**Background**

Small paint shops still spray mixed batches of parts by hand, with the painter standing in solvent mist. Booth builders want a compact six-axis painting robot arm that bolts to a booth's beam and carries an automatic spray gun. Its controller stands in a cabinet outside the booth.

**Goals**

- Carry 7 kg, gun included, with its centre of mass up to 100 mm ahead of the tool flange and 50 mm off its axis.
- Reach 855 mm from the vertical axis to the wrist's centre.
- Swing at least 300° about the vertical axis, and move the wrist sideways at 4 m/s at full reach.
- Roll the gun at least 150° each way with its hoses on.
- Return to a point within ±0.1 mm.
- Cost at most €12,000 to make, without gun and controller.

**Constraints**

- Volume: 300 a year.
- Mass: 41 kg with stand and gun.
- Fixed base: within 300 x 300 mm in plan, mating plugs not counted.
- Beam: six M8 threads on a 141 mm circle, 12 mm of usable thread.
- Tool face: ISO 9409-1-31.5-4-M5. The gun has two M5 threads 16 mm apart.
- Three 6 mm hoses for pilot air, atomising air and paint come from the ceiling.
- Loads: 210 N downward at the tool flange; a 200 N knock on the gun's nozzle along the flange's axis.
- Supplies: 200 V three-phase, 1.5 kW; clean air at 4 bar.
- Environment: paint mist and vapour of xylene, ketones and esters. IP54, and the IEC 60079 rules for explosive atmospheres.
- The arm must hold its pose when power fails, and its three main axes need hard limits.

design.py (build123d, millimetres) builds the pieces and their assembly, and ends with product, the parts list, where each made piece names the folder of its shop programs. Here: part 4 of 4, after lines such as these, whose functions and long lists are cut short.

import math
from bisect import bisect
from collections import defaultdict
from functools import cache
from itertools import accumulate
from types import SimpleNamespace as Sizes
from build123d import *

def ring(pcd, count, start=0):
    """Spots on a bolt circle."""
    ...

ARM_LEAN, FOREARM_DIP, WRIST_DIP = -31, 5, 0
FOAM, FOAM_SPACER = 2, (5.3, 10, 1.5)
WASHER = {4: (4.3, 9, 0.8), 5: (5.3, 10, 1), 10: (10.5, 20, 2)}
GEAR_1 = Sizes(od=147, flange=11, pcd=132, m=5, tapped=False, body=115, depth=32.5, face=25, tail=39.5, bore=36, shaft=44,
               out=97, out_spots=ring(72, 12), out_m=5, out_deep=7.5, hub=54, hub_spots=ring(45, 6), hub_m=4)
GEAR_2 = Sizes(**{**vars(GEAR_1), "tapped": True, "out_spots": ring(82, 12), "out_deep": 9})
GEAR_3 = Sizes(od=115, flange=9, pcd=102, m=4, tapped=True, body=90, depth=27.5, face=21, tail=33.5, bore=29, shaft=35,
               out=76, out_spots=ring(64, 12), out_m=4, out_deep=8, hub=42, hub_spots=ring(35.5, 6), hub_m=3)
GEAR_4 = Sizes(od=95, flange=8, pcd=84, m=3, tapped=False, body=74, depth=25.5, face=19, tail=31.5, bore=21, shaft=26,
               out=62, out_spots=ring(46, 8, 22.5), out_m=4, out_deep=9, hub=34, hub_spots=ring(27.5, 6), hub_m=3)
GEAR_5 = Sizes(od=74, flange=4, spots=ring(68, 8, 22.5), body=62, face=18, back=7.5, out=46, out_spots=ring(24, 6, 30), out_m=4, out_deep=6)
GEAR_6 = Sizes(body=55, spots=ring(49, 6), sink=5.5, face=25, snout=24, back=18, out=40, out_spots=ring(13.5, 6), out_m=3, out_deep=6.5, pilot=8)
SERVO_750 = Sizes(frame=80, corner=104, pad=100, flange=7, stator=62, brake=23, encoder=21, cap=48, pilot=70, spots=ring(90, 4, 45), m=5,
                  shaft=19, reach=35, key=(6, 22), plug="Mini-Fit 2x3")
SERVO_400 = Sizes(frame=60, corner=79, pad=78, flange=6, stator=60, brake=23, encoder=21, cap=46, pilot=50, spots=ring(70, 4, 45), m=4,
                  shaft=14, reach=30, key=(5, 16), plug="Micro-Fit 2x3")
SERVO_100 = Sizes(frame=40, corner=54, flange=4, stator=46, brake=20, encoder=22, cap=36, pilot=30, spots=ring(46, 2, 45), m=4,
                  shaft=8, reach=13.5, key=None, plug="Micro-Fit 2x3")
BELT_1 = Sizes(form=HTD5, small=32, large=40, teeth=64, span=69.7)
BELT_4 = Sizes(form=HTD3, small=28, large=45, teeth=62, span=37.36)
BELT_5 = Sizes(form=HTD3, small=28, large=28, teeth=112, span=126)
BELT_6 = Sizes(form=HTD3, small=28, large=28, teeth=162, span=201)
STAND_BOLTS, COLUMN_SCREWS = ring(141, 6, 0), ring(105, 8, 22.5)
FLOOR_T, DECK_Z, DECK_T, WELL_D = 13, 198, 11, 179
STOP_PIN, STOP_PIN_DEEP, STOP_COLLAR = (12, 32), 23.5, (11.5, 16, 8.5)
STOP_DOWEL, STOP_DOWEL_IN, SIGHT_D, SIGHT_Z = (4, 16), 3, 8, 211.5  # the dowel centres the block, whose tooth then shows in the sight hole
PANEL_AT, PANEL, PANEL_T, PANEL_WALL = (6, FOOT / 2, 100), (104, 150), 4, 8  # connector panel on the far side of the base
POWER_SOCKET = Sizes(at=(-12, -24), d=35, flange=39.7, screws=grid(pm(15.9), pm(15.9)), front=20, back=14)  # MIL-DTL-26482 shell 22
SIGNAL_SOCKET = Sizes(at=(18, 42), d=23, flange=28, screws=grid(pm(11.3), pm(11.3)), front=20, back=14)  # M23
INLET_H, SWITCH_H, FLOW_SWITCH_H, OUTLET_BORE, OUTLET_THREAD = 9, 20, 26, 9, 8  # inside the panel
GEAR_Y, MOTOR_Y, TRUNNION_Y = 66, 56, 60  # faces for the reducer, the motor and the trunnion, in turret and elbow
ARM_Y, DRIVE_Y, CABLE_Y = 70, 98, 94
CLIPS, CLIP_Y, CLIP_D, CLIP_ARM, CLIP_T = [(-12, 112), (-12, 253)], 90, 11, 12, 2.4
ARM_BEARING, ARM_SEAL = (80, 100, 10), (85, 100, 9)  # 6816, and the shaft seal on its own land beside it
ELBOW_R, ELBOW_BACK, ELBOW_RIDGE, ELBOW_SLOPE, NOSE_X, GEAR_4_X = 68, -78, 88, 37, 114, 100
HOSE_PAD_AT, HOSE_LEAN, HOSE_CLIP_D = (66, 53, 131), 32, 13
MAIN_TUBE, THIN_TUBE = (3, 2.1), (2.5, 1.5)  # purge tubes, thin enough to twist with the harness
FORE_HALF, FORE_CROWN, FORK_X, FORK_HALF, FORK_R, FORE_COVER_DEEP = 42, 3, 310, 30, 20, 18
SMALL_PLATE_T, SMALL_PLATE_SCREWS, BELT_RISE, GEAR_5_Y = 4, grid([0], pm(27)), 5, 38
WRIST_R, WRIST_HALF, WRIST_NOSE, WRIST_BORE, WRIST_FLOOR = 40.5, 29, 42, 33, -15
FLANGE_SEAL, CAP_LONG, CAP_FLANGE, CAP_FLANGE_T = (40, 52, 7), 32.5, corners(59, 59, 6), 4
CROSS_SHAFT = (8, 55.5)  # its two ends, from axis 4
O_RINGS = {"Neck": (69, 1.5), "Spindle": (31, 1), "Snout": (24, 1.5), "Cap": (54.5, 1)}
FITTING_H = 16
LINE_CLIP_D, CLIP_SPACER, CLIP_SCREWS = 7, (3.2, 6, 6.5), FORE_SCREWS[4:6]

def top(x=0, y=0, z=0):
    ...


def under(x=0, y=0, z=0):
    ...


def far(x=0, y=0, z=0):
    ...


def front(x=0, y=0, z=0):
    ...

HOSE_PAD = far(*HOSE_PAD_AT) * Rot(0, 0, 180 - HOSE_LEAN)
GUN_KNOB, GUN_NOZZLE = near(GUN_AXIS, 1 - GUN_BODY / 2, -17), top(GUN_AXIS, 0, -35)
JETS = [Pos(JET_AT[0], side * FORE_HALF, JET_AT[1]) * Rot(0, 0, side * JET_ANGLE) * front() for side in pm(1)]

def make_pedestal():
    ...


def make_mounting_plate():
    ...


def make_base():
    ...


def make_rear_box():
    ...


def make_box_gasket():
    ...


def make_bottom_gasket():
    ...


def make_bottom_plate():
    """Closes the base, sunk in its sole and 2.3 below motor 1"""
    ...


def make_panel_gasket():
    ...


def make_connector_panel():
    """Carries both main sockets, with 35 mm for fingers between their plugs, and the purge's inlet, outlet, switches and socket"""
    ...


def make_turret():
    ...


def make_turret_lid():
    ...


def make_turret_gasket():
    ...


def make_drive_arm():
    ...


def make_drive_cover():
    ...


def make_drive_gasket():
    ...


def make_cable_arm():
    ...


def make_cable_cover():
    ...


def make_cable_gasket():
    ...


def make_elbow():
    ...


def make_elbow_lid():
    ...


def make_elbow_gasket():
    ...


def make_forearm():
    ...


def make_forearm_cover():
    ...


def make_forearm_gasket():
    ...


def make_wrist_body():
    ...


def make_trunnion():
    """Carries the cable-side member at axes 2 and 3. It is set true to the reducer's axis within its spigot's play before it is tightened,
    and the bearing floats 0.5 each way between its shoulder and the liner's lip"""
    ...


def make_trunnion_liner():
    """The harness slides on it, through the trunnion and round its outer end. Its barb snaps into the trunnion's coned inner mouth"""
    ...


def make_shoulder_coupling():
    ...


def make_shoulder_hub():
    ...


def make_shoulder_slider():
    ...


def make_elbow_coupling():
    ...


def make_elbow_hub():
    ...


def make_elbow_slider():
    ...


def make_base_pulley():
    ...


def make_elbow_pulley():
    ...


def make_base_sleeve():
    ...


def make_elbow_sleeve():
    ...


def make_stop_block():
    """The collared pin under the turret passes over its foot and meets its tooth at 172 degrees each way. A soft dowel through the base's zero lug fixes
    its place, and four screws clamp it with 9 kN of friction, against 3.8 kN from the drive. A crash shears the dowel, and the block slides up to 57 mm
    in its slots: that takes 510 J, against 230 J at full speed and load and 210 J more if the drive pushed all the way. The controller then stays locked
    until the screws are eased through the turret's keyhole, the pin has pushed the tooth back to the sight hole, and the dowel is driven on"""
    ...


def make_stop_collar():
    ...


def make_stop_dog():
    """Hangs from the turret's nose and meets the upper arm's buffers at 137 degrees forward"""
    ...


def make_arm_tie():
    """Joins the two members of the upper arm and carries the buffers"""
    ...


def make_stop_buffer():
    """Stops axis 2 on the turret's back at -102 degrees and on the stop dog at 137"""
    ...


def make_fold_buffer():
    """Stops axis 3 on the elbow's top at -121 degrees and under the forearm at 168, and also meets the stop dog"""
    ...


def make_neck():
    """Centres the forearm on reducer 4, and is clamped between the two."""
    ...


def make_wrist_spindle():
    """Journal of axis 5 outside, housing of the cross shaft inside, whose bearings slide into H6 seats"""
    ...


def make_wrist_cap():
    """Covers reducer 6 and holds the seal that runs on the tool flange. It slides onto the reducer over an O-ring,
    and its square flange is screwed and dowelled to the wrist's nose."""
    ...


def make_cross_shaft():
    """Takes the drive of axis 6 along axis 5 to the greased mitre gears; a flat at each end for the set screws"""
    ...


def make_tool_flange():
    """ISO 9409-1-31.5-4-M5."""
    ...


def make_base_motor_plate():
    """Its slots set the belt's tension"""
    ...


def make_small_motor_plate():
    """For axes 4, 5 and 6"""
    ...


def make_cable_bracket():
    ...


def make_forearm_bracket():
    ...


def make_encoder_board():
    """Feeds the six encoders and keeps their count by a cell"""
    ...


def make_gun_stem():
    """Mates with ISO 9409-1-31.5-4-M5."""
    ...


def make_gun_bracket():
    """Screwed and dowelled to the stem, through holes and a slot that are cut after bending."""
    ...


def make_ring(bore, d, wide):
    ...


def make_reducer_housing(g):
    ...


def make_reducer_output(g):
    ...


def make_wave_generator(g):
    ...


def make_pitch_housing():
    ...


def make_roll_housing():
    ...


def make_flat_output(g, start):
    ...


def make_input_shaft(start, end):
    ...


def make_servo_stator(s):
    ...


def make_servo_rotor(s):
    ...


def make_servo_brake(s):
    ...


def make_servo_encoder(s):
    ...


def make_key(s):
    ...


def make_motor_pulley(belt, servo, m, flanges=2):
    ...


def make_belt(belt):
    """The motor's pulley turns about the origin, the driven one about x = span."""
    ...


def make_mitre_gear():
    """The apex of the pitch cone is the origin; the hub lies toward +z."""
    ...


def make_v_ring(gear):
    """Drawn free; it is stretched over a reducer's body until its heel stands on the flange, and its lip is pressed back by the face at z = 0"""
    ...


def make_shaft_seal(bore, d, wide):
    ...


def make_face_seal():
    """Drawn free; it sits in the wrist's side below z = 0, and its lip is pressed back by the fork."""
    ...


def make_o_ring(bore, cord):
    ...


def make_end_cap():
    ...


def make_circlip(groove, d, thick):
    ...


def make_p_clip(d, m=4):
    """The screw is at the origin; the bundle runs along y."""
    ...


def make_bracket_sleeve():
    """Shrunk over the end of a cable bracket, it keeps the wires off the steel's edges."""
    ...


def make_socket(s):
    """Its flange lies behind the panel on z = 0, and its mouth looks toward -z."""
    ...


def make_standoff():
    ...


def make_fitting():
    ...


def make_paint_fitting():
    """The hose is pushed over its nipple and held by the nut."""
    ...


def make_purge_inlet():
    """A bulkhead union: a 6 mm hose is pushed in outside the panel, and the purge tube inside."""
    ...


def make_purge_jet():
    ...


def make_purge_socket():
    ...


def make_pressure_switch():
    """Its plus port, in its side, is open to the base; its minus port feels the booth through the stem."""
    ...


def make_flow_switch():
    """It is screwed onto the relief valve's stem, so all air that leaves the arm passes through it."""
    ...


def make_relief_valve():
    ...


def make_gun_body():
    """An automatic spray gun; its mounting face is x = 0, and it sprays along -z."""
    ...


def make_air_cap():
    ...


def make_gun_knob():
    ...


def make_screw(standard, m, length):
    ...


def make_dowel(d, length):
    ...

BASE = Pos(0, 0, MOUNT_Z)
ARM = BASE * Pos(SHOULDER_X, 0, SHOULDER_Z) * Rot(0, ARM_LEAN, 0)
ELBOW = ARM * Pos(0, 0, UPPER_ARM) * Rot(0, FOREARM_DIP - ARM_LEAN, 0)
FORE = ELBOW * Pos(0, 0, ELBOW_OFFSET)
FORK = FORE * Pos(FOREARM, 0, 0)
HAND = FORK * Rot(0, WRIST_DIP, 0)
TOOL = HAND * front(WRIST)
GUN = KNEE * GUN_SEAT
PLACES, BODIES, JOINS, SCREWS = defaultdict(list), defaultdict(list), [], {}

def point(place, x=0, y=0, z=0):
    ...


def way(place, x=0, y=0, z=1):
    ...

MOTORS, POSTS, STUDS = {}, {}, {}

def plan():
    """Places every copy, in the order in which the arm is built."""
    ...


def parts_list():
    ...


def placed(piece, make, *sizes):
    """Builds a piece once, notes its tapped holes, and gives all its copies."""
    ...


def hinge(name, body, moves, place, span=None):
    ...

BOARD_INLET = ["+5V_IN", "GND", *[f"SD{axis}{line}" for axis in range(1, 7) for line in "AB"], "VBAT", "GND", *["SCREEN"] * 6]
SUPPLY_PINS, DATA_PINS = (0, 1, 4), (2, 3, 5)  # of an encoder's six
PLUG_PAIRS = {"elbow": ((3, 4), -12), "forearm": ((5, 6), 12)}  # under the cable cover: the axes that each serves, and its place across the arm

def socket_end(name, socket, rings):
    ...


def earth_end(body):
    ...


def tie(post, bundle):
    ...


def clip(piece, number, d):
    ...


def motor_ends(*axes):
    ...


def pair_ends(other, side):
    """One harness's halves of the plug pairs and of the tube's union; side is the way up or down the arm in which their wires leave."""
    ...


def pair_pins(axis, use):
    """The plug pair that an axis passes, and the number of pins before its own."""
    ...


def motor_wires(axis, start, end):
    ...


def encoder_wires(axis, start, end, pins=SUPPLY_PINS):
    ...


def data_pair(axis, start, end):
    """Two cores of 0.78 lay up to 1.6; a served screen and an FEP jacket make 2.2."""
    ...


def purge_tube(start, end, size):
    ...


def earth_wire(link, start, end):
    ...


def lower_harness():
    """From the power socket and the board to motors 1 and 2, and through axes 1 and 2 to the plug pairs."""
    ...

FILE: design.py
def upper_harness():
    """From the plug pairs through axis 3 to motors 3 and 4, and through axis 4 to motors 5 and 6."""
    a, e, f = (lambda x, y, z, frame=frame: point(frame, x, y, z) for frame in (ARM, ELBOW, FORE))
    jets = {f"Purge jet-{k + 1}": place for k, place in enumerate(PLACES["Purge jet"])}
    ends = {**pair_ends("Lower arm", 1), **{f"{link} earth": earth_end(link) for link in PLUG_PAIRS}, **motor_ends(3, 4, 5, 6),
            "screens": {"by": "strip", "body": "elbow", "at": f(-8, 14, 0), "along": way(FORE, 1, 0, 0)},
            **{jet: {"on": jet, "by": "fitting", "at": point(place), "out": way(place, z=-1), "keyed": "either way round"} for jet, place in jets.items()}}
    ends["m3"]["after"] = "Elbow coupling-1"  # plugged through the trunnion's open seat; the harness's two tails are led out of the elbow later
    wires = [earth_wire(link, f"{link} motors.13", f"{link} earth.1") for link in PLUG_PAIRS]
    wires += [wire for axis in range(3, 7) for wire in motor_wires(axis, pair_pins(axis, "motors"), (f"m{axis}", 0))]
    wires += [wire for axis in range(3, 7) for wire in encoder_wires(axis, pair_pins(axis, "encoders"), (f"e{axis}", 0))]
    stripped = {axis: ("screens", pair_pins(axis, "encoders")[1]) for axis in PLUG_PAIRS["forearm"][0]}
    wires += [wire for axis, start in stripped.items() for wire in encoder_wires(axis, start, (f"e{axis}", 0), DATA_PINS)]
    cables = [data_pair(axis, pair_pins(axis, "encoders"), stripped.get(axis, (f"e{axis}", 0))) for axis in range(3, 7)]
    cables += [purge_tube("union", jet, THIN_TUBE) for jet in jets]
    holds = {"high": clip("P-clip", 2, CLIP_D), "elbow": tie("elbow", 9.7), "forearm": tie("forearm", 6.8),
             "crook": {"at": point(ELBOW, -12, -24, 90), "along": way(ELBOW, -1, -0.3, -0.2)}}
    runs = [*[[end, 75, "high"] for end in ends if "mates" in ends[end]],
            {"via": ["high", 290, a(0, 105, 297), a(0, 110, 339), e(-3, 92, -2), e(-15, 62, 9), e(-36, 45, 22), e(-54, 30, 56), e(-46, 20, 85), "elbow"], "cover": "braid"},
            ["elbow", 12, "screens", 243, f(10, 6, 0), f(36, 0, 0), f(126, 0, 0), f(152, 0, 3), f(178, 0, 24), "forearm"],
            ["elbow", 80, f(0, 8, -6), f(18, -6, -14), "elbow earth"], ["forearm", 90, f(182, -8, 28), f(170, -32, 16), "forearm earth"],
            ["elbow", 85, e(0, 10, 100), e(6, -10, 100), "crook", 160, e(-50, -27, 78), e(-62, -24, 40), e(-58, -2, 12), "m3"],
            ["crook", 175, e(-50, -26, 80), e(-64, -22, 42), e(-58, 10, 16), e(-48, 30, 2), "e3"],
            ["crook", 70, e(-32, -38, 76), "m4"], ["crook", 80, e(-40, -38, 78), "e4"],
            *[["forearm", 134, point(place, z=-76), point(place, z=-38), jet] for jet, place in jets.items()],
            ["forearm", 75, f(228, 6, 28), f(240, 13, 10), "m5"], ["forearm", 80, f(226, 14, 28), f(237, 29, 10), "e5"],
            ["forearm", 80, f(232, -5, 28), f(246, -12, 10), "m6"], ["forearm", 90, f(234, -8, 28), f(248, -24, 12), "e6"]]
    return {"name": "Upper arm", "after": "Belt 5-1", "ends": ends, "holds": holds, "runs": runs, "wires": wires, "cables": cables}


def signal_harness():
    b = lambda x, y, z: point(BASE, x, y, z)
    return {"name": "Signal", "after": "Belt 5-1",
            "ends": {"signal": socket_end("Signal socket", SIGNAL_SOCKET, ((8, 6), (15, 12), (21, 6))), "J1": {"board": "Encoder board-1", "ref": "J1"}},
            "holds": {"post": tie("signal", 6.3)},
            "runs": [{"via": ["signal", 130, b(-2, 62, 136), b(16, 50, 108), "post",
                              275, b(0, 45, 34), b(-10, 58, 24), b(-44, 53, 28), b(-100, 48, 44), b(-128, 38, 60), b(-136, 31, 84), "J1"], "cover": "grey braid"}],
            "wires": [[BOARD_INLET[k - 1], f"signal.{k}", f"J1.{k}", f"AWG26 PTFE 600 V {colour}", load]
                      for k, colour, load in ((1, "red", 0.6), (2, "black", 0.3), (15, "orange", 0.001), (16, "black", 0.3))],
            "cables": [{"kind": "2x0.08 screened twisted pair", "d": 1.8, "from": "signal", "to": "J1",
                        "cores": [*([BOARD_INLET[k - 1], str(k), str(k), colour, 0.02] for k, colour in ((2 * axis + 1, "blue"), (2 * axis + 2, "violet"))),
                                  ["SCREEN", str(19 + axis), str(16 + axis), "screen", 0]]} for axis in range(1, 7)]}


def purge_harness():
    """The intrinsically safe circuits have their own socket and sleeve, and stay on the panel."""
    b = lambda x, y, z: point(BASE, x, y, z)
    socket = PLACES["Purge socket"][0] * under(z=-PANEL_T - INLET_H)
    ends = {"socket": {"on": "Purge socket-1", "by": "solder", "at": point(socket), "out": way(socket),
                       "pins": {str(k + 1): point(socket, *spot) for k, spot in enumerate(ring(5, 4, 45))}}}
    for name, lugs in (("Pressure", top(z=SWITCH_H)), ("Flow", top(-12, 0, FLOW_SWITCH_H))):
        face = PLACES[f"{name} switch"][0] * lugs
        ends[name] = {"on": f"{name} switch-1", "by": "solder", "at": point(face), "out": way(face), "row": way(face, 0, 1, 0), "pitch": 6}
    return {"name": "Purge", "after": "Flow switch-1", "ends": ends, "holds": {"split": {"at": b(4, 62, 108), "along": [-1, -0.2, -0.5]}},
            "runs": [{"via": ["socket", 50, b(26, 70, 118), "split"], "cover": "blue sleeve"}, ["split", 32, "Pressure"], ["split", 65, b(-22, 56, 84), "Flow"]],
            "wires": [[f"{name.upper()}{k}", f"socket.{before + k}", f"{name}.{k}", "AWG24 PTFE 600 V blue", 0.002] for name, before in (("Pressure", 0), ("Flow", 2)) for k in (1, 2)]}


def fitting_end(piece, number):
    place = PLACES[piece][number - 1]
    return {"on": f"{piece}-{number}", "by": "fitting", "at": point(place, z=FITTING_H), "out": way(place), "keyed": "by label"}


HOSE_INLET = ELBOW * HOSE_PAD * Pos(CLIP_ARM, -20, HOSE_CLIP_D / 2 + 1.4)


def hose_pack():
    """Pilot air, atomising air and paint run from the elbow to the gun, each by a clip on the forearm; the gun's earth wire follows the paint hose."""
    f, paint = lambda x, y, z: point(FORE, x, y, z), PLACES["Paint fitting"][0]
    return {"name": "Hoses",
            "ends": {"supply": {"by": "open", "body": "elbow", "at": point(HOSE_INLET), "out": way(HOSE_INLET, 0, 1, 0)}, "earth": earth_end("flange"),
                     "pilot": fitting_end("Hose fitting", 1), "paint": fitting_end("Paint fitting", 1), "air": fitting_end("Hose fitting", 2)},
            "holds": {"clip": clip("Hose clip", 1, HOSE_CLIP_D), **{f"{line} clip": clip("Line clip", k + 1, LINE_CLIP_D) for k, line in enumerate(("pilot", "air", "paint"))},
                      "split": {"at": point(paint, z=FITTING_H + 15), "along": way(paint)}},
            "runs": [["supply", 20, "clip"],  # the loops are cut for the wrist's whole travel
                     ["clip", 410, f(116, 68, -12), f(170, 72, -55), f(235, 70, -32), f(274, 68, 2), "pilot clip", 450, f(298, 58, 105), f(360, 32, 170), f(460, 0, 148), "pilot"],
                     ["clip", 410, f(112, 68, -14), f(160, 80, -82), f(225, 78, -55), "air clip", 435, f(430, 82, 0), f(510, 66, 45), f(548, 22, 48), "air"],
                     ["clip", 435, f(108, 68, -15), f(130, 84, -105), f(180, 90, -145), f(230, 82, -85), "paint clip", 485, f(420, 80, -20), f(480, 66, 42), f(503, 26, 60), "split", 15, "paint"],
                     ["split", 45, point(paint, -4, 10, 12), "earth"]],
            "wires": [["PE", "supply.1", "earth.1", "AWG24 flex PTFE green-yellow"]],
            "cables": [{"kind": kind, "d": 6, "from": "supply", "to": end} for end, kind in (("pilot", "PU hose 6x4 black"), ("air", "PU hose 6x4 black"), ("paint", "PFA hose 6x4 white"))]}


def harnesses():
    return [purge_harness(), signal_harness(), lower_harness(), upper_harness(), hose_pack()]


if __name__ == "__main__":
    order = plan()
    assembly = Compound(children=[
        *placed("Pedestal", make_pedestal),  # Pedestal
        *placed("Mounting plate", make_mounting_plate),  # Mounting plate
        *placed("Foot dowel", make_dowel, 6, 16),  # Foot dowel
        *placed("Base", make_base),  # Base
        *placed("Reducer 1 housing", make_reducer_housing, GEAR_1),  # Reducer 1 housing
        *placed("Reducer 1 output", make_reducer_output, GEAR_1),  # Reducer 1 output
        *placed("Reducer 1 wave generator", make_wave_generator, GEAR_1),  # Reducer 1 wave generator
        *placed("Base pulley", make_base_pulley),  # Base pulley
        *placed("V-ring 115", make_v_ring, GEAR_1),  # V-ring 115
        *placed("Stop block", make_stop_block),  # Stop block
        *placed("Stop dowel", make_dowel, *STOP_DOWEL),  # Stop dowel
        *placed("Base motor plate", make_base_motor_plate),  # Base motor plate
        *placed("Servo 750 stator", make_servo_stator, SERVO_750),  # Servo 750 stator
        *placed("Servo 750 brake", make_servo_brake, SERVO_750),  # Servo 750 brake
        *placed("Servo 750 encoder", make_servo_encoder, SERVO_750),  # Servo 750 encoder
        *placed("Servo 750 rotor", make_servo_rotor, SERVO_750),  # Servo 750 rotor
        *placed("Key 6", make_key, SERVO_750),  # Key 6
        *placed("Large pulley", make_motor_pulley, BELT_1, SERVO_750, 5),  # Large pulley
        *placed("Washer M5", make_ring, *WASHER[5]),  # Washer M5
        *placed("Belt 1", make_belt, BELT_1),  # Belt 1
        *placed("Bottom plate", make_bottom_plate),  # Bottom plate
        *placed("Bottom gasket", make_bottom_gasket),  # Bottom gasket
        *placed("Connector panel", make_connector_panel),  # Connector panel
        *placed("Panel gasket", make_panel_gasket),  # Panel gasket
        *placed("Pressure switch", make_pressure_switch),  # Pressure switch
        *placed("Flow switch", make_flow_switch),  # Flow switch
        *placed("Relief valve", make_relief_valve),  # Relief valve
        *placed("Purge inlet", make_purge_inlet),  # Purge inlet
        *placed("Purge socket", make_purge_socket),  # Purge socket
        *placed("Power socket", make_socket, POWER_SOCKET),  # Power socket
        *placed("Signal socket", make_socket, SIGNAL_SOCKET),  # Signal socket
        *placed("Washer M4", make_ring, *WASHER[4]),  # Washer M4
        *placed("Cable bracket", make_cable_bracket),  # Cable bracket
        *placed("Bracket sleeve", make_bracket_sleeve),  # Bracket sleeve
        *placed("Washer M10", make_ring, *WASHER[10]),  # Washer M10
        *placed("Standoff", make_standoff),  # Standoff
        *placed("Encoder board", make_encoder_board),  # Encoder board
        *placed("Turret", make_turret),  # Turret
        *placed("Stop pin", make_dowel, *STOP_PIN),  # Stop pin
        *placed("Stop collar", make_stop_collar),  # Stop collar
        *placed("Stop dog", make_stop_dog),  # Stop dog
        *placed("Base sleeve", make_base_sleeve),  # Base sleeve
        *placed("Reducer 2 housing", make_reducer_housing, GEAR_2),  # Reducer 2 housing
        *placed("Reducer 2 output", make_reducer_output, GEAR_2),  # Reducer 2 output
        *placed("Reducer 2 wave generator", make_wave_generator, GEAR_2),  # Reducer 2 wave generator
        *placed("Shoulder coupling", make_shoulder_coupling),  # Shoulder coupling
        *placed("Shoulder hub", make_shoulder_hub),  # Shoulder hub
        *placed("Shoulder slider", make_shoulder_slider),  # Shoulder slider
        *placed("Trunnion", make_trunnion),  # Trunnion
        *placed("Trunnion liner", make_trunnion_liner),  # Trunnion liner
        *placed("Elbow", make_elbow),  # Elbow
        *placed("Reducer 3 housing", make_reducer_housing, GEAR_3),  # Reducer 3 housing
        *placed("Reducer 3 output", make_reducer_output, GEAR_3),  # Reducer 3 output
        *placed("Reducer 3 wave generator", make_wave_generator, GEAR_3),  # Reducer 3 wave generator
        *placed("V-ring 90", make_v_ring, GEAR_3),  # V-ring 90
        *placed("Servo 400 stator", make_servo_stator, SERVO_400),  # Servo 400 stator
        *placed("Servo 400 brake", make_servo_brake, SERVO_400),  # Servo 400 brake
        *placed("Servo 400 encoder", make_servo_encoder, SERVO_400),  # Servo 400 encoder
        *placed("Servo 400 rotor", make_servo_rotor, SERVO_400),  # Servo 400 rotor
        *placed("Key 5", make_key, SERVO_400),  # Key 5
        *placed("Elbow coupling", make_elbow_coupling),  # Elbow coupling
        *placed("Elbow hub", make_elbow_hub),  # Elbow hub
        *placed("Elbow slider", make_elbow_slider),  # Elbow slider
        *placed("Reducer 4 housing", make_reducer_housing, GEAR_4),  # Reducer 4 housing
        *placed("Reducer 4 output", make_reducer_output, GEAR_4),  # Reducer 4 output
        *placed("Reducer 4 wave generator", make_wave_generator, GEAR_4),  # Reducer 4 wave generator
        *placed("Elbow pulley", make_elbow_pulley),  # Elbow pulley
        *placed("V-ring 74", make_v_ring, GEAR_4),  # V-ring 74
        *placed("Small motor plate", make_small_motor_plate),  # Small motor plate
        *placed("Servo 100 stator", make_servo_stator, SERVO_100),  # Servo 100 stator
        *placed("Servo 100 brake", make_servo_brake, SERVO_100),  # Servo 100 brake
        *placed("Servo 100 encoder", make_servo_encoder, SERVO_100),  # Servo 100 encoder
        *placed("Servo 100 rotor", make_servo_rotor, SERVO_100),  # Servo 100 rotor
        *placed("Small pulley", make_motor_pulley, BELT_5, SERVO_100, 3),  # Small pulley
        *placed("Open pulley", make_motor_pulley, BELT_4, SERVO_100, 3, 1),  # Open pulley
        *placed("Belt 4", make_belt, BELT_4),  # Belt 4
        *placed("Neck", make_neck),  # Neck
        *placed("Neck dowel", make_dowel, 4, 12),  # Neck dowel
        *placed("Neck O-ring", make_o_ring, *O_RINGS["Neck"]),  # Neck O-ring
        *placed("Elbow sleeve", make_elbow_sleeve),  # Elbow sleeve
        *placed("Drive arm", make_drive_arm),  # Drive arm
        *placed("Arm tie", make_arm_tie),  # Arm tie
        *placed("Stop buffer", make_stop_buffer),  # Stop buffer
        *placed("Fold buffer", make_fold_buffer),  # Fold buffer
        *placed("Cable arm", make_cable_arm),  # Cable arm
        *placed("Arm bearing inner ring", make_ring, 80, 87, 10),  # Arm bearing inner ring
        *placed("Arm bearing outer ring", make_ring, 87.2, 100, 10),  # Arm bearing outer ring
        *placed("Arm seal", make_shaft_seal, *ARM_SEAL),  # Arm seal
        *placed("P-clip", make_p_clip, CLIP_D),  # P-clip
        *placed("Forearm", make_forearm),  # Forearm
        *placed("Forearm bracket", make_forearm_bracket),  # Forearm bracket
        *placed("Purge jet", make_purge_jet),  # Purge jet
        *placed("End cap", make_end_cap),  # End cap
        *placed("Wrist body", make_wrist_body),  # Wrist body
        *placed("Wrist seal", make_face_seal),  # Wrist seal
        *placed("Reducer 5 housing", make_pitch_housing),  # Reducer 5 housing
        *placed("Reducer 5 output", make_flat_output, GEAR_5, 6),  # Reducer 5 output
        *placed("Reducer 5 wave generator", make_input_shaft, GEAR_5_Y - CROSS_SHAFT[1], 6),  # Reducer 5 wave generator
        *placed("Wrist spindle", make_wrist_spindle),  # Wrist spindle
        *placed("Spindle O-ring", make_o_ring, *O_RINGS["Spindle"]),  # Spindle O-ring
        *placed("Shaft bearing inner ring", make_ring, 8, 10.6, 5),  # Shaft bearing inner ring
        *placed("Shaft bearing outer ring", make_ring, 10.8, 16, 5),  # Shaft bearing outer ring
        *placed("Cross shaft", make_cross_shaft),  # Cross shaft
        *placed("Mitre gear", make_mitre_gear),  # Mitre gear
        *placed("Wrist bearing inner ring", make_ring, 30, 36, 9),  # Wrist bearing inner ring
        *placed("Wrist bearing outer ring", make_ring, 36.2, 47, 9),  # Wrist bearing outer ring
        *placed("Wrist circlip", make_circlip, 28.6, 35, 1.5),  # Wrist circlip
        *placed("Shim ring", make_ring, 8.05, 10.5, 1),  # Shim ring
        *placed("Reducer 6 housing", make_roll_housing),  # Reducer 6 housing
        *placed("Reducer 6 output", make_flat_output, GEAR_6, 12),  # Reducer 6 output
        *placed("Reducer 6 wave generator", make_input_shaft, CROSS_SHAFT[0] - WRIST_NOSE, 12),  # Reducer 6 wave generator
        *placed("Snout O-ring", make_o_ring, *O_RINGS["Snout"]),  # Snout O-ring
        *placed("Cap O-ring", make_o_ring, *O_RINGS["Cap"]),  # Cap O-ring
        *placed("Cap dowel", make_dowel, 3, 10),  # Cap dowel
        *placed("Wrist cap", make_wrist_cap),  # Wrist cap
        *placed("Flange seal", make_shaft_seal, *FLANGE_SEAL),  # Flange seal
        *placed("Tool flange", make_tool_flange),  # Tool flange
        *placed("Belt 5", make_belt, BELT_5),  # Belt 5
        *placed("Belt 6", make_belt, BELT_6),  # Belt 6
        *placed("Box gasket", make_box_gasket),  # Box gasket
        *placed("Rear box", make_rear_box),  # Rear box
        *placed("Drive gasket", make_drive_gasket),  # Drive gasket
        *placed("Cover spacer", make_ring, *FOAM_SPACER),  # Cover spacer
        *placed("Drive cover", make_drive_cover),  # Drive cover
        *placed("Cable gasket", make_cable_gasket),  # Cable gasket
        *placed("Cable cover", make_cable_cover),  # Cable cover
        *placed("Forearm gasket", make_forearm_gasket),  # Forearm gasket
        *placed("Forearm cover", make_forearm_cover),  # Forearm cover
        *placed("Turret gasket", make_turret_gasket),  # Turret gasket
        *placed("Turret lid", make_turret_lid),  # Turret lid
        *placed("Elbow gasket", make_elbow_gasket),  # Elbow gasket
        *placed("Elbow lid", make_elbow_lid),  # Elbow lid
        *placed("Gun body", make_gun_body),  # Gun body
        *placed("Gun air cap", make_air_cap),  # Gun air cap
        *placed("Gun fan knob", make_gun_knob),  # Gun fan knob
        *placed("Flange dowel", make_dowel, 5, 24),  # Flange dowel
        *placed("Gun stem", make_gun_stem),  # Gun stem
        *placed("Stem dowel", make_dowel, 3, 12),  # Stem dowel
        *placed("Gun bracket", make_gun_bracket),  # Gun bracket
        *placed("Hose fitting", make_fitting),  # Hose fitting
        *placed("Paint fitting", make_paint_fitting),  # Paint fitting
        *placed("Hose clip", make_p_clip, HOSE_CLIP_D),  # Hose clip
        *placed("Line clip", make_p_clip, LINE_CLIP_D, 3),  # Line clip
        *placed("Clip spacer", make_ring, *CLIP_SPACER),  # Clip spacer
        *placed("Countersunk screw M4x10", make_screw, "ISO10642", 4, 10),  # Countersunk screw M4x10
        *placed("Countersunk screw M6x20", make_screw, "ISO10642", 6, 20),  # Countersunk screw M6x20
        *placed("Countersunk screw M8x25", make_screw, "ISO10642", 8, 25),  # Countersunk screw M8x25
        *placed("Set screw M3x4", make_screw, "ISO4026", 3, 4),  # Set screw M3x4
        *placed("Set screw M4x5", make_screw, "ISO4026", 4, 5),  # Set screw M4x5
        *placed("Set screw M5x5", make_screw, "ISO4026", 5, 5),  # Set screw M5x5
        *placed("Set screw M5x8", make_screw, "ISO4026", 5, 8),  # Set screw M5x8
        *placed("Set screw M10x8", make_screw, "ISO4026", 10, 8),  # Set screw M10x8
        *placed("Cap screw M3x6", make_screw, "ISO4762", 3, 6),  # Cap screw M3x6
        *placed("Cap screw M3x8", make_screw, "ISO4762", 3, 8),  # Cap screw M3x8
        *placed("Cap screw M3x10", make_screw, "ISO4762", 3, 10),  # Cap screw M3x10
        *placed("Cap screw M3x12", make_screw, "ISO4762", 3, 12),  # Cap screw M3x12
        *placed("Cap screw M3x16", make_screw, "ISO4762", 3, 16),  # Cap screw M3x16
        *placed("Cap screw M3x20", make_screw, "ISO4762", 3, 20),  # Cap screw M3x20
        *placed("Cap screw M3x25", make_screw, "ISO4762", 3, 25),  # Cap screw M3x25
        *placed("Cap screw M3x30", make_screw, "ISO4762", 3, 30),  # Cap screw M3x30
        *placed("Cap screw M4x6", make_screw, "ISO4762", 4, 6),  # Cap screw M4x6
        *placed("Cap screw M4x8", make_screw, "ISO4762", 4, 8),  # Cap screw M4x8
        *placed("Cap screw M4x10", make_screw, "ISO4762", 4, 10),  # Cap screw M4x10
        *placed("Cap screw M4x12", make_screw, "ISO4762", 4, 12),  # Cap screw M4x12
        *placed("Cap screw M4x20", make_screw, "ISO4762", 4, 20),  # Cap screw M4x20
        *placed("Cap screw M4x25", make_screw, "ISO4762", 4, 25),  # Cap screw M4x25
        *placed("Cap screw M4x30", make_screw, "ISO4762", 4, 30),  # Cap screw M4x30
        *placed("Cap screw M5x12", make_screw, "ISO4762", 5, 12),  # Cap screw M5x12
        *placed("Cap screw M5x16", make_screw, "ISO4762", 5, 16),  # Cap screw M5x16
        *placed("Cap screw M5x20", make_screw, "ISO4762", 5, 20),  # Cap screw M5x20
        *placed("Cap screw M5x40", make_screw, "ISO4762", 5, 40),  # Cap screw M5x40
        *placed("Cap screw M5x45", make_screw, "ISO4762", 5, 45),  # Cap screw M5x45
        *placed("Cap screw M6x20", make_screw, "ISO4762", 6, 20),  # Cap screw M6x20
        *placed("Cap screw M8x20", make_screw, "ISO4762", 8, 20),  # Cap screw M8x20
        *placed("Cap screw M8x25", make_screw, "ISO4762", 8, 25),  # Cap screw M8x25
        *placed("Cap screw M10x30", make_screw, "ISO4762", 10, 30),  # Cap screw M10x30
        *placed("Button screw M3x5", make_screw, "ISO7380", 3, 5),  # Button screw M3x5
        *placed("Button screw M3x8", make_screw, "ISO7380", 3, 8),  # Button screw M3x8
        *placed("Button screw M4x6", make_screw, "ISO7380", 4, 6),  # Button screw M4x6
        *placed("Button screw M4x8", make_screw, "ISO7380", 4, 8),  # Button screw M4x8
        *placed("Button screw M4x10", make_screw, "ISO7380", 4, 10),  # Button screw M4x10
    ])
    bent = 90 + FOREARM_DIP - ARM_LEAN  # axis 3, from the stretched arm
    product = {
        "name": "Six-axis painting robot arm",
        "yearly": 300,
        "pieces": parts_list(),
        "bodies": dict(BODIES),
        "joins": JOINS,

        # Ranges are the bare arm's, kept by the controller. Past them buffered stops meet: axis 1 at 172 each way, axis 2 at -102 and 137 from upright,
        # axis 3 at -121 and 168 from the stretched arm (from 161 with axis 4 rolled). The wrist axes have brakes and no stops, as in arms of this class.
        # With the gun's hoses on, the program keeps axis 3 above 0, axis 5 from -90 to 60 and axis 6 within 180 each way.
        "joints": [
            hinge("axis 1", "base", "turret", BASE * top(z=DECK_Z + 12), [-170, 170]),
            hinge("axis 2", "turret", "upper arm", ARM * far(), [-100 - ARM_LEAN, 135 - ARM_LEAN]),
            hinge("axis 3", "upper arm", "elbow", ELBOW * far(), [-119 - bent, 166 - bent]),
            hinge("axis 4", "elbow", "forearm", FORE * front(GEAR_4_X + 10), [-190, 190]),
            hinge("axis 5", "forearm", "wrist", FORK * far(), [-120 - WRIST_DIP, 120 - WRIST_DIP]),
            hinge("axis 6", "wrist", "flange", HAND * front(WRIST_NOSE + 18), [-360, 360]),
            hinge("input 1", "base", "input 1", BASE * top(z=DECK_Z)),
            hinge("rotor 1", "base", "rotor 1", MOTORS[1][0]),
            hinge("input 2", "turret", "input 2", ARM * far(y=-DRIVE_Y)),
            hinge("rotor 2", "turret", "rotor 2", ARM * far(y=-MOTOR_Y)),
            hinge("input 3", "elbow", "input 3", ELBOW * far(y=-DRIVE_Y)),
            hinge("rotor 3", "elbow", "rotor 3", ELBOW * far(y=-MOTOR_Y)),
            hinge("input 4", "elbow", "input 4", FORE * front(GEAR_4_X)),
            hinge("rotor 4", "elbow", "rotor 4", MOTORS[4][0]),
            hinge("input 5", "forearm", "input 5", FORK * far(y=-GEAR_5_Y)),
            hinge("rotor 5", "forearm", "rotor 5", MOTORS[5][0] * under()),
            hinge("input 6", "wrist", "input 6", HAND * front(WRIST_NOSE)),
            hinge("cross shaft", "wrist", "cross shaft", HAND * far(y=FORK_HALF)),
            hinge("rotor 6", "forearm", "rotor 6", MOTORS[6][0])],
        "couples": [
            *[{"follows": f"input {axis}", "drive": f"axis {axis}", "ratio": ratio, "unit": True, "between": [f"Reducer {axis} wave generator-1", f"Reducer {axis} {part}-1"]}
              for axis, ratio, part in ((1, -80, "output"), (2, 101, "housing"), (3, -81, "output"), (4, -50, "output"), (5, -80, "output"), (6, -50, "output"))],
            *[{"follows": f"rotor {axis}", "drive": f"input {axis}", "ratio": 1, "between": [f"{joint} hub-1", f"{joint} slider-1"]} for axis, joint in ((2, "Shoulder"), (3, "Elbow"))],
            {"follows": "rotor 1", "drive": "input 1", "between": ["Large pulley-1", "Base pulley-1"], "belt": "Belt 1-1"},
            {"follows": "rotor 4", "drive": "input 4", "between": ["Open pulley-1", "Elbow pulley-1"], "belt": "Belt 4-1"},
            {"follows": "rotor 5", "drive": "input 5", "between": ["Small pulley-4", "Small pulley-2"], "belt": "Belt 5-1"},
            {"follows": "cross shaft", "drive": "input 6", "ratio": -1, "between": ["Mitre gear-1", "Mitre gear-2"]},
            {"follows": "rotor 6", "drive": "cross shaft", "between": ["Small pulley-3", "Small pulley-1"], "belt": "Belt 6-1"}],
        # Rated and peak: the lesser of the reducer's rating and motor torque x ratio x 0.7
        "drives": [{"joint": f"axis {axis}", "by": [MOTORS[axis][1]["stator"], MOTORS[axis][1]["rotor"]], "rated": rated, "peak": peak, "speed": speed, "brake": True}
                   | ({"with": "axis 5"} if axis == 6 else {})
                   for axis, rated, peak, speed in ((1, 118, 304, 360), (2, 169, 433, 285), (3, 72, 178, 375), (4, 18, 53, 410), (5, 15, 29, 410), (6, 5.4, 18, 660))],
        "tools": [{"on": "Tool flange-1", "at": point(TOOL), "payload_kg": 7}],
        "order": order,
        "harnesses": harnesses(),
        "cables": [{"d": 12, "finish": "black rubber", "through": [["elbow", point(HOSE_INLET), way(HOSE_INLET, 0, -1, 0)],
                                                                   ["elbow", point(ELBOW, 72, 61, 280), way(ELBOW, 0.45, 0, 1)]]}],
        "show": [{"move": {f"axis {k + 1}": angle for k, angle in enumerate(angles)}, "seconds": seconds} for angles, seconds in (
            ((-35, 45, -28, -25, 20, -30), 1.3), ((35, 45, -28, 25, 20, 30), 1.4), ((30, 80, -75, 35, 35, 90), 0.9),
            ((-30, 80, -75, -35, 35, -90), 1.4), ((-10, 35, -10, 0, -88, 0), 0.9), ((0, 0, 0, 0, 0, 0), 0.9))],
        "stands": False,
        "mounted": ["Pedestal-1", *(f"Cap screw M8x20-{k + 1}" for k in range(len(STAND_BOLTS)))],
        "part_of": "spray booth",  # sold by itself, and bolted to the booth's beam
        "spec": {"grams": 41000, "volts": 200, "watts": 1500, "ip": 54,
                 "flows": [{"of": "air", "bar": 0.02, "in": point(FORE * jet, z=-4), "out": point(PLACES["Relief valve"][0]), "bore": 2.5} for jet in JETS],  # the purge
                 "loads": [{"on": "Tool flange-1", "newtons": 210, "way": [0, 0, -1], "at": point(TOOL)},  # the payload at 3 g
                           {"on": "Gun air cap-1", "newtons": 200, "way": way(TOOL), "at": point(GUN * GUN_NOZZLE, z=-20)}]},  # a knock on the nozzle
    }
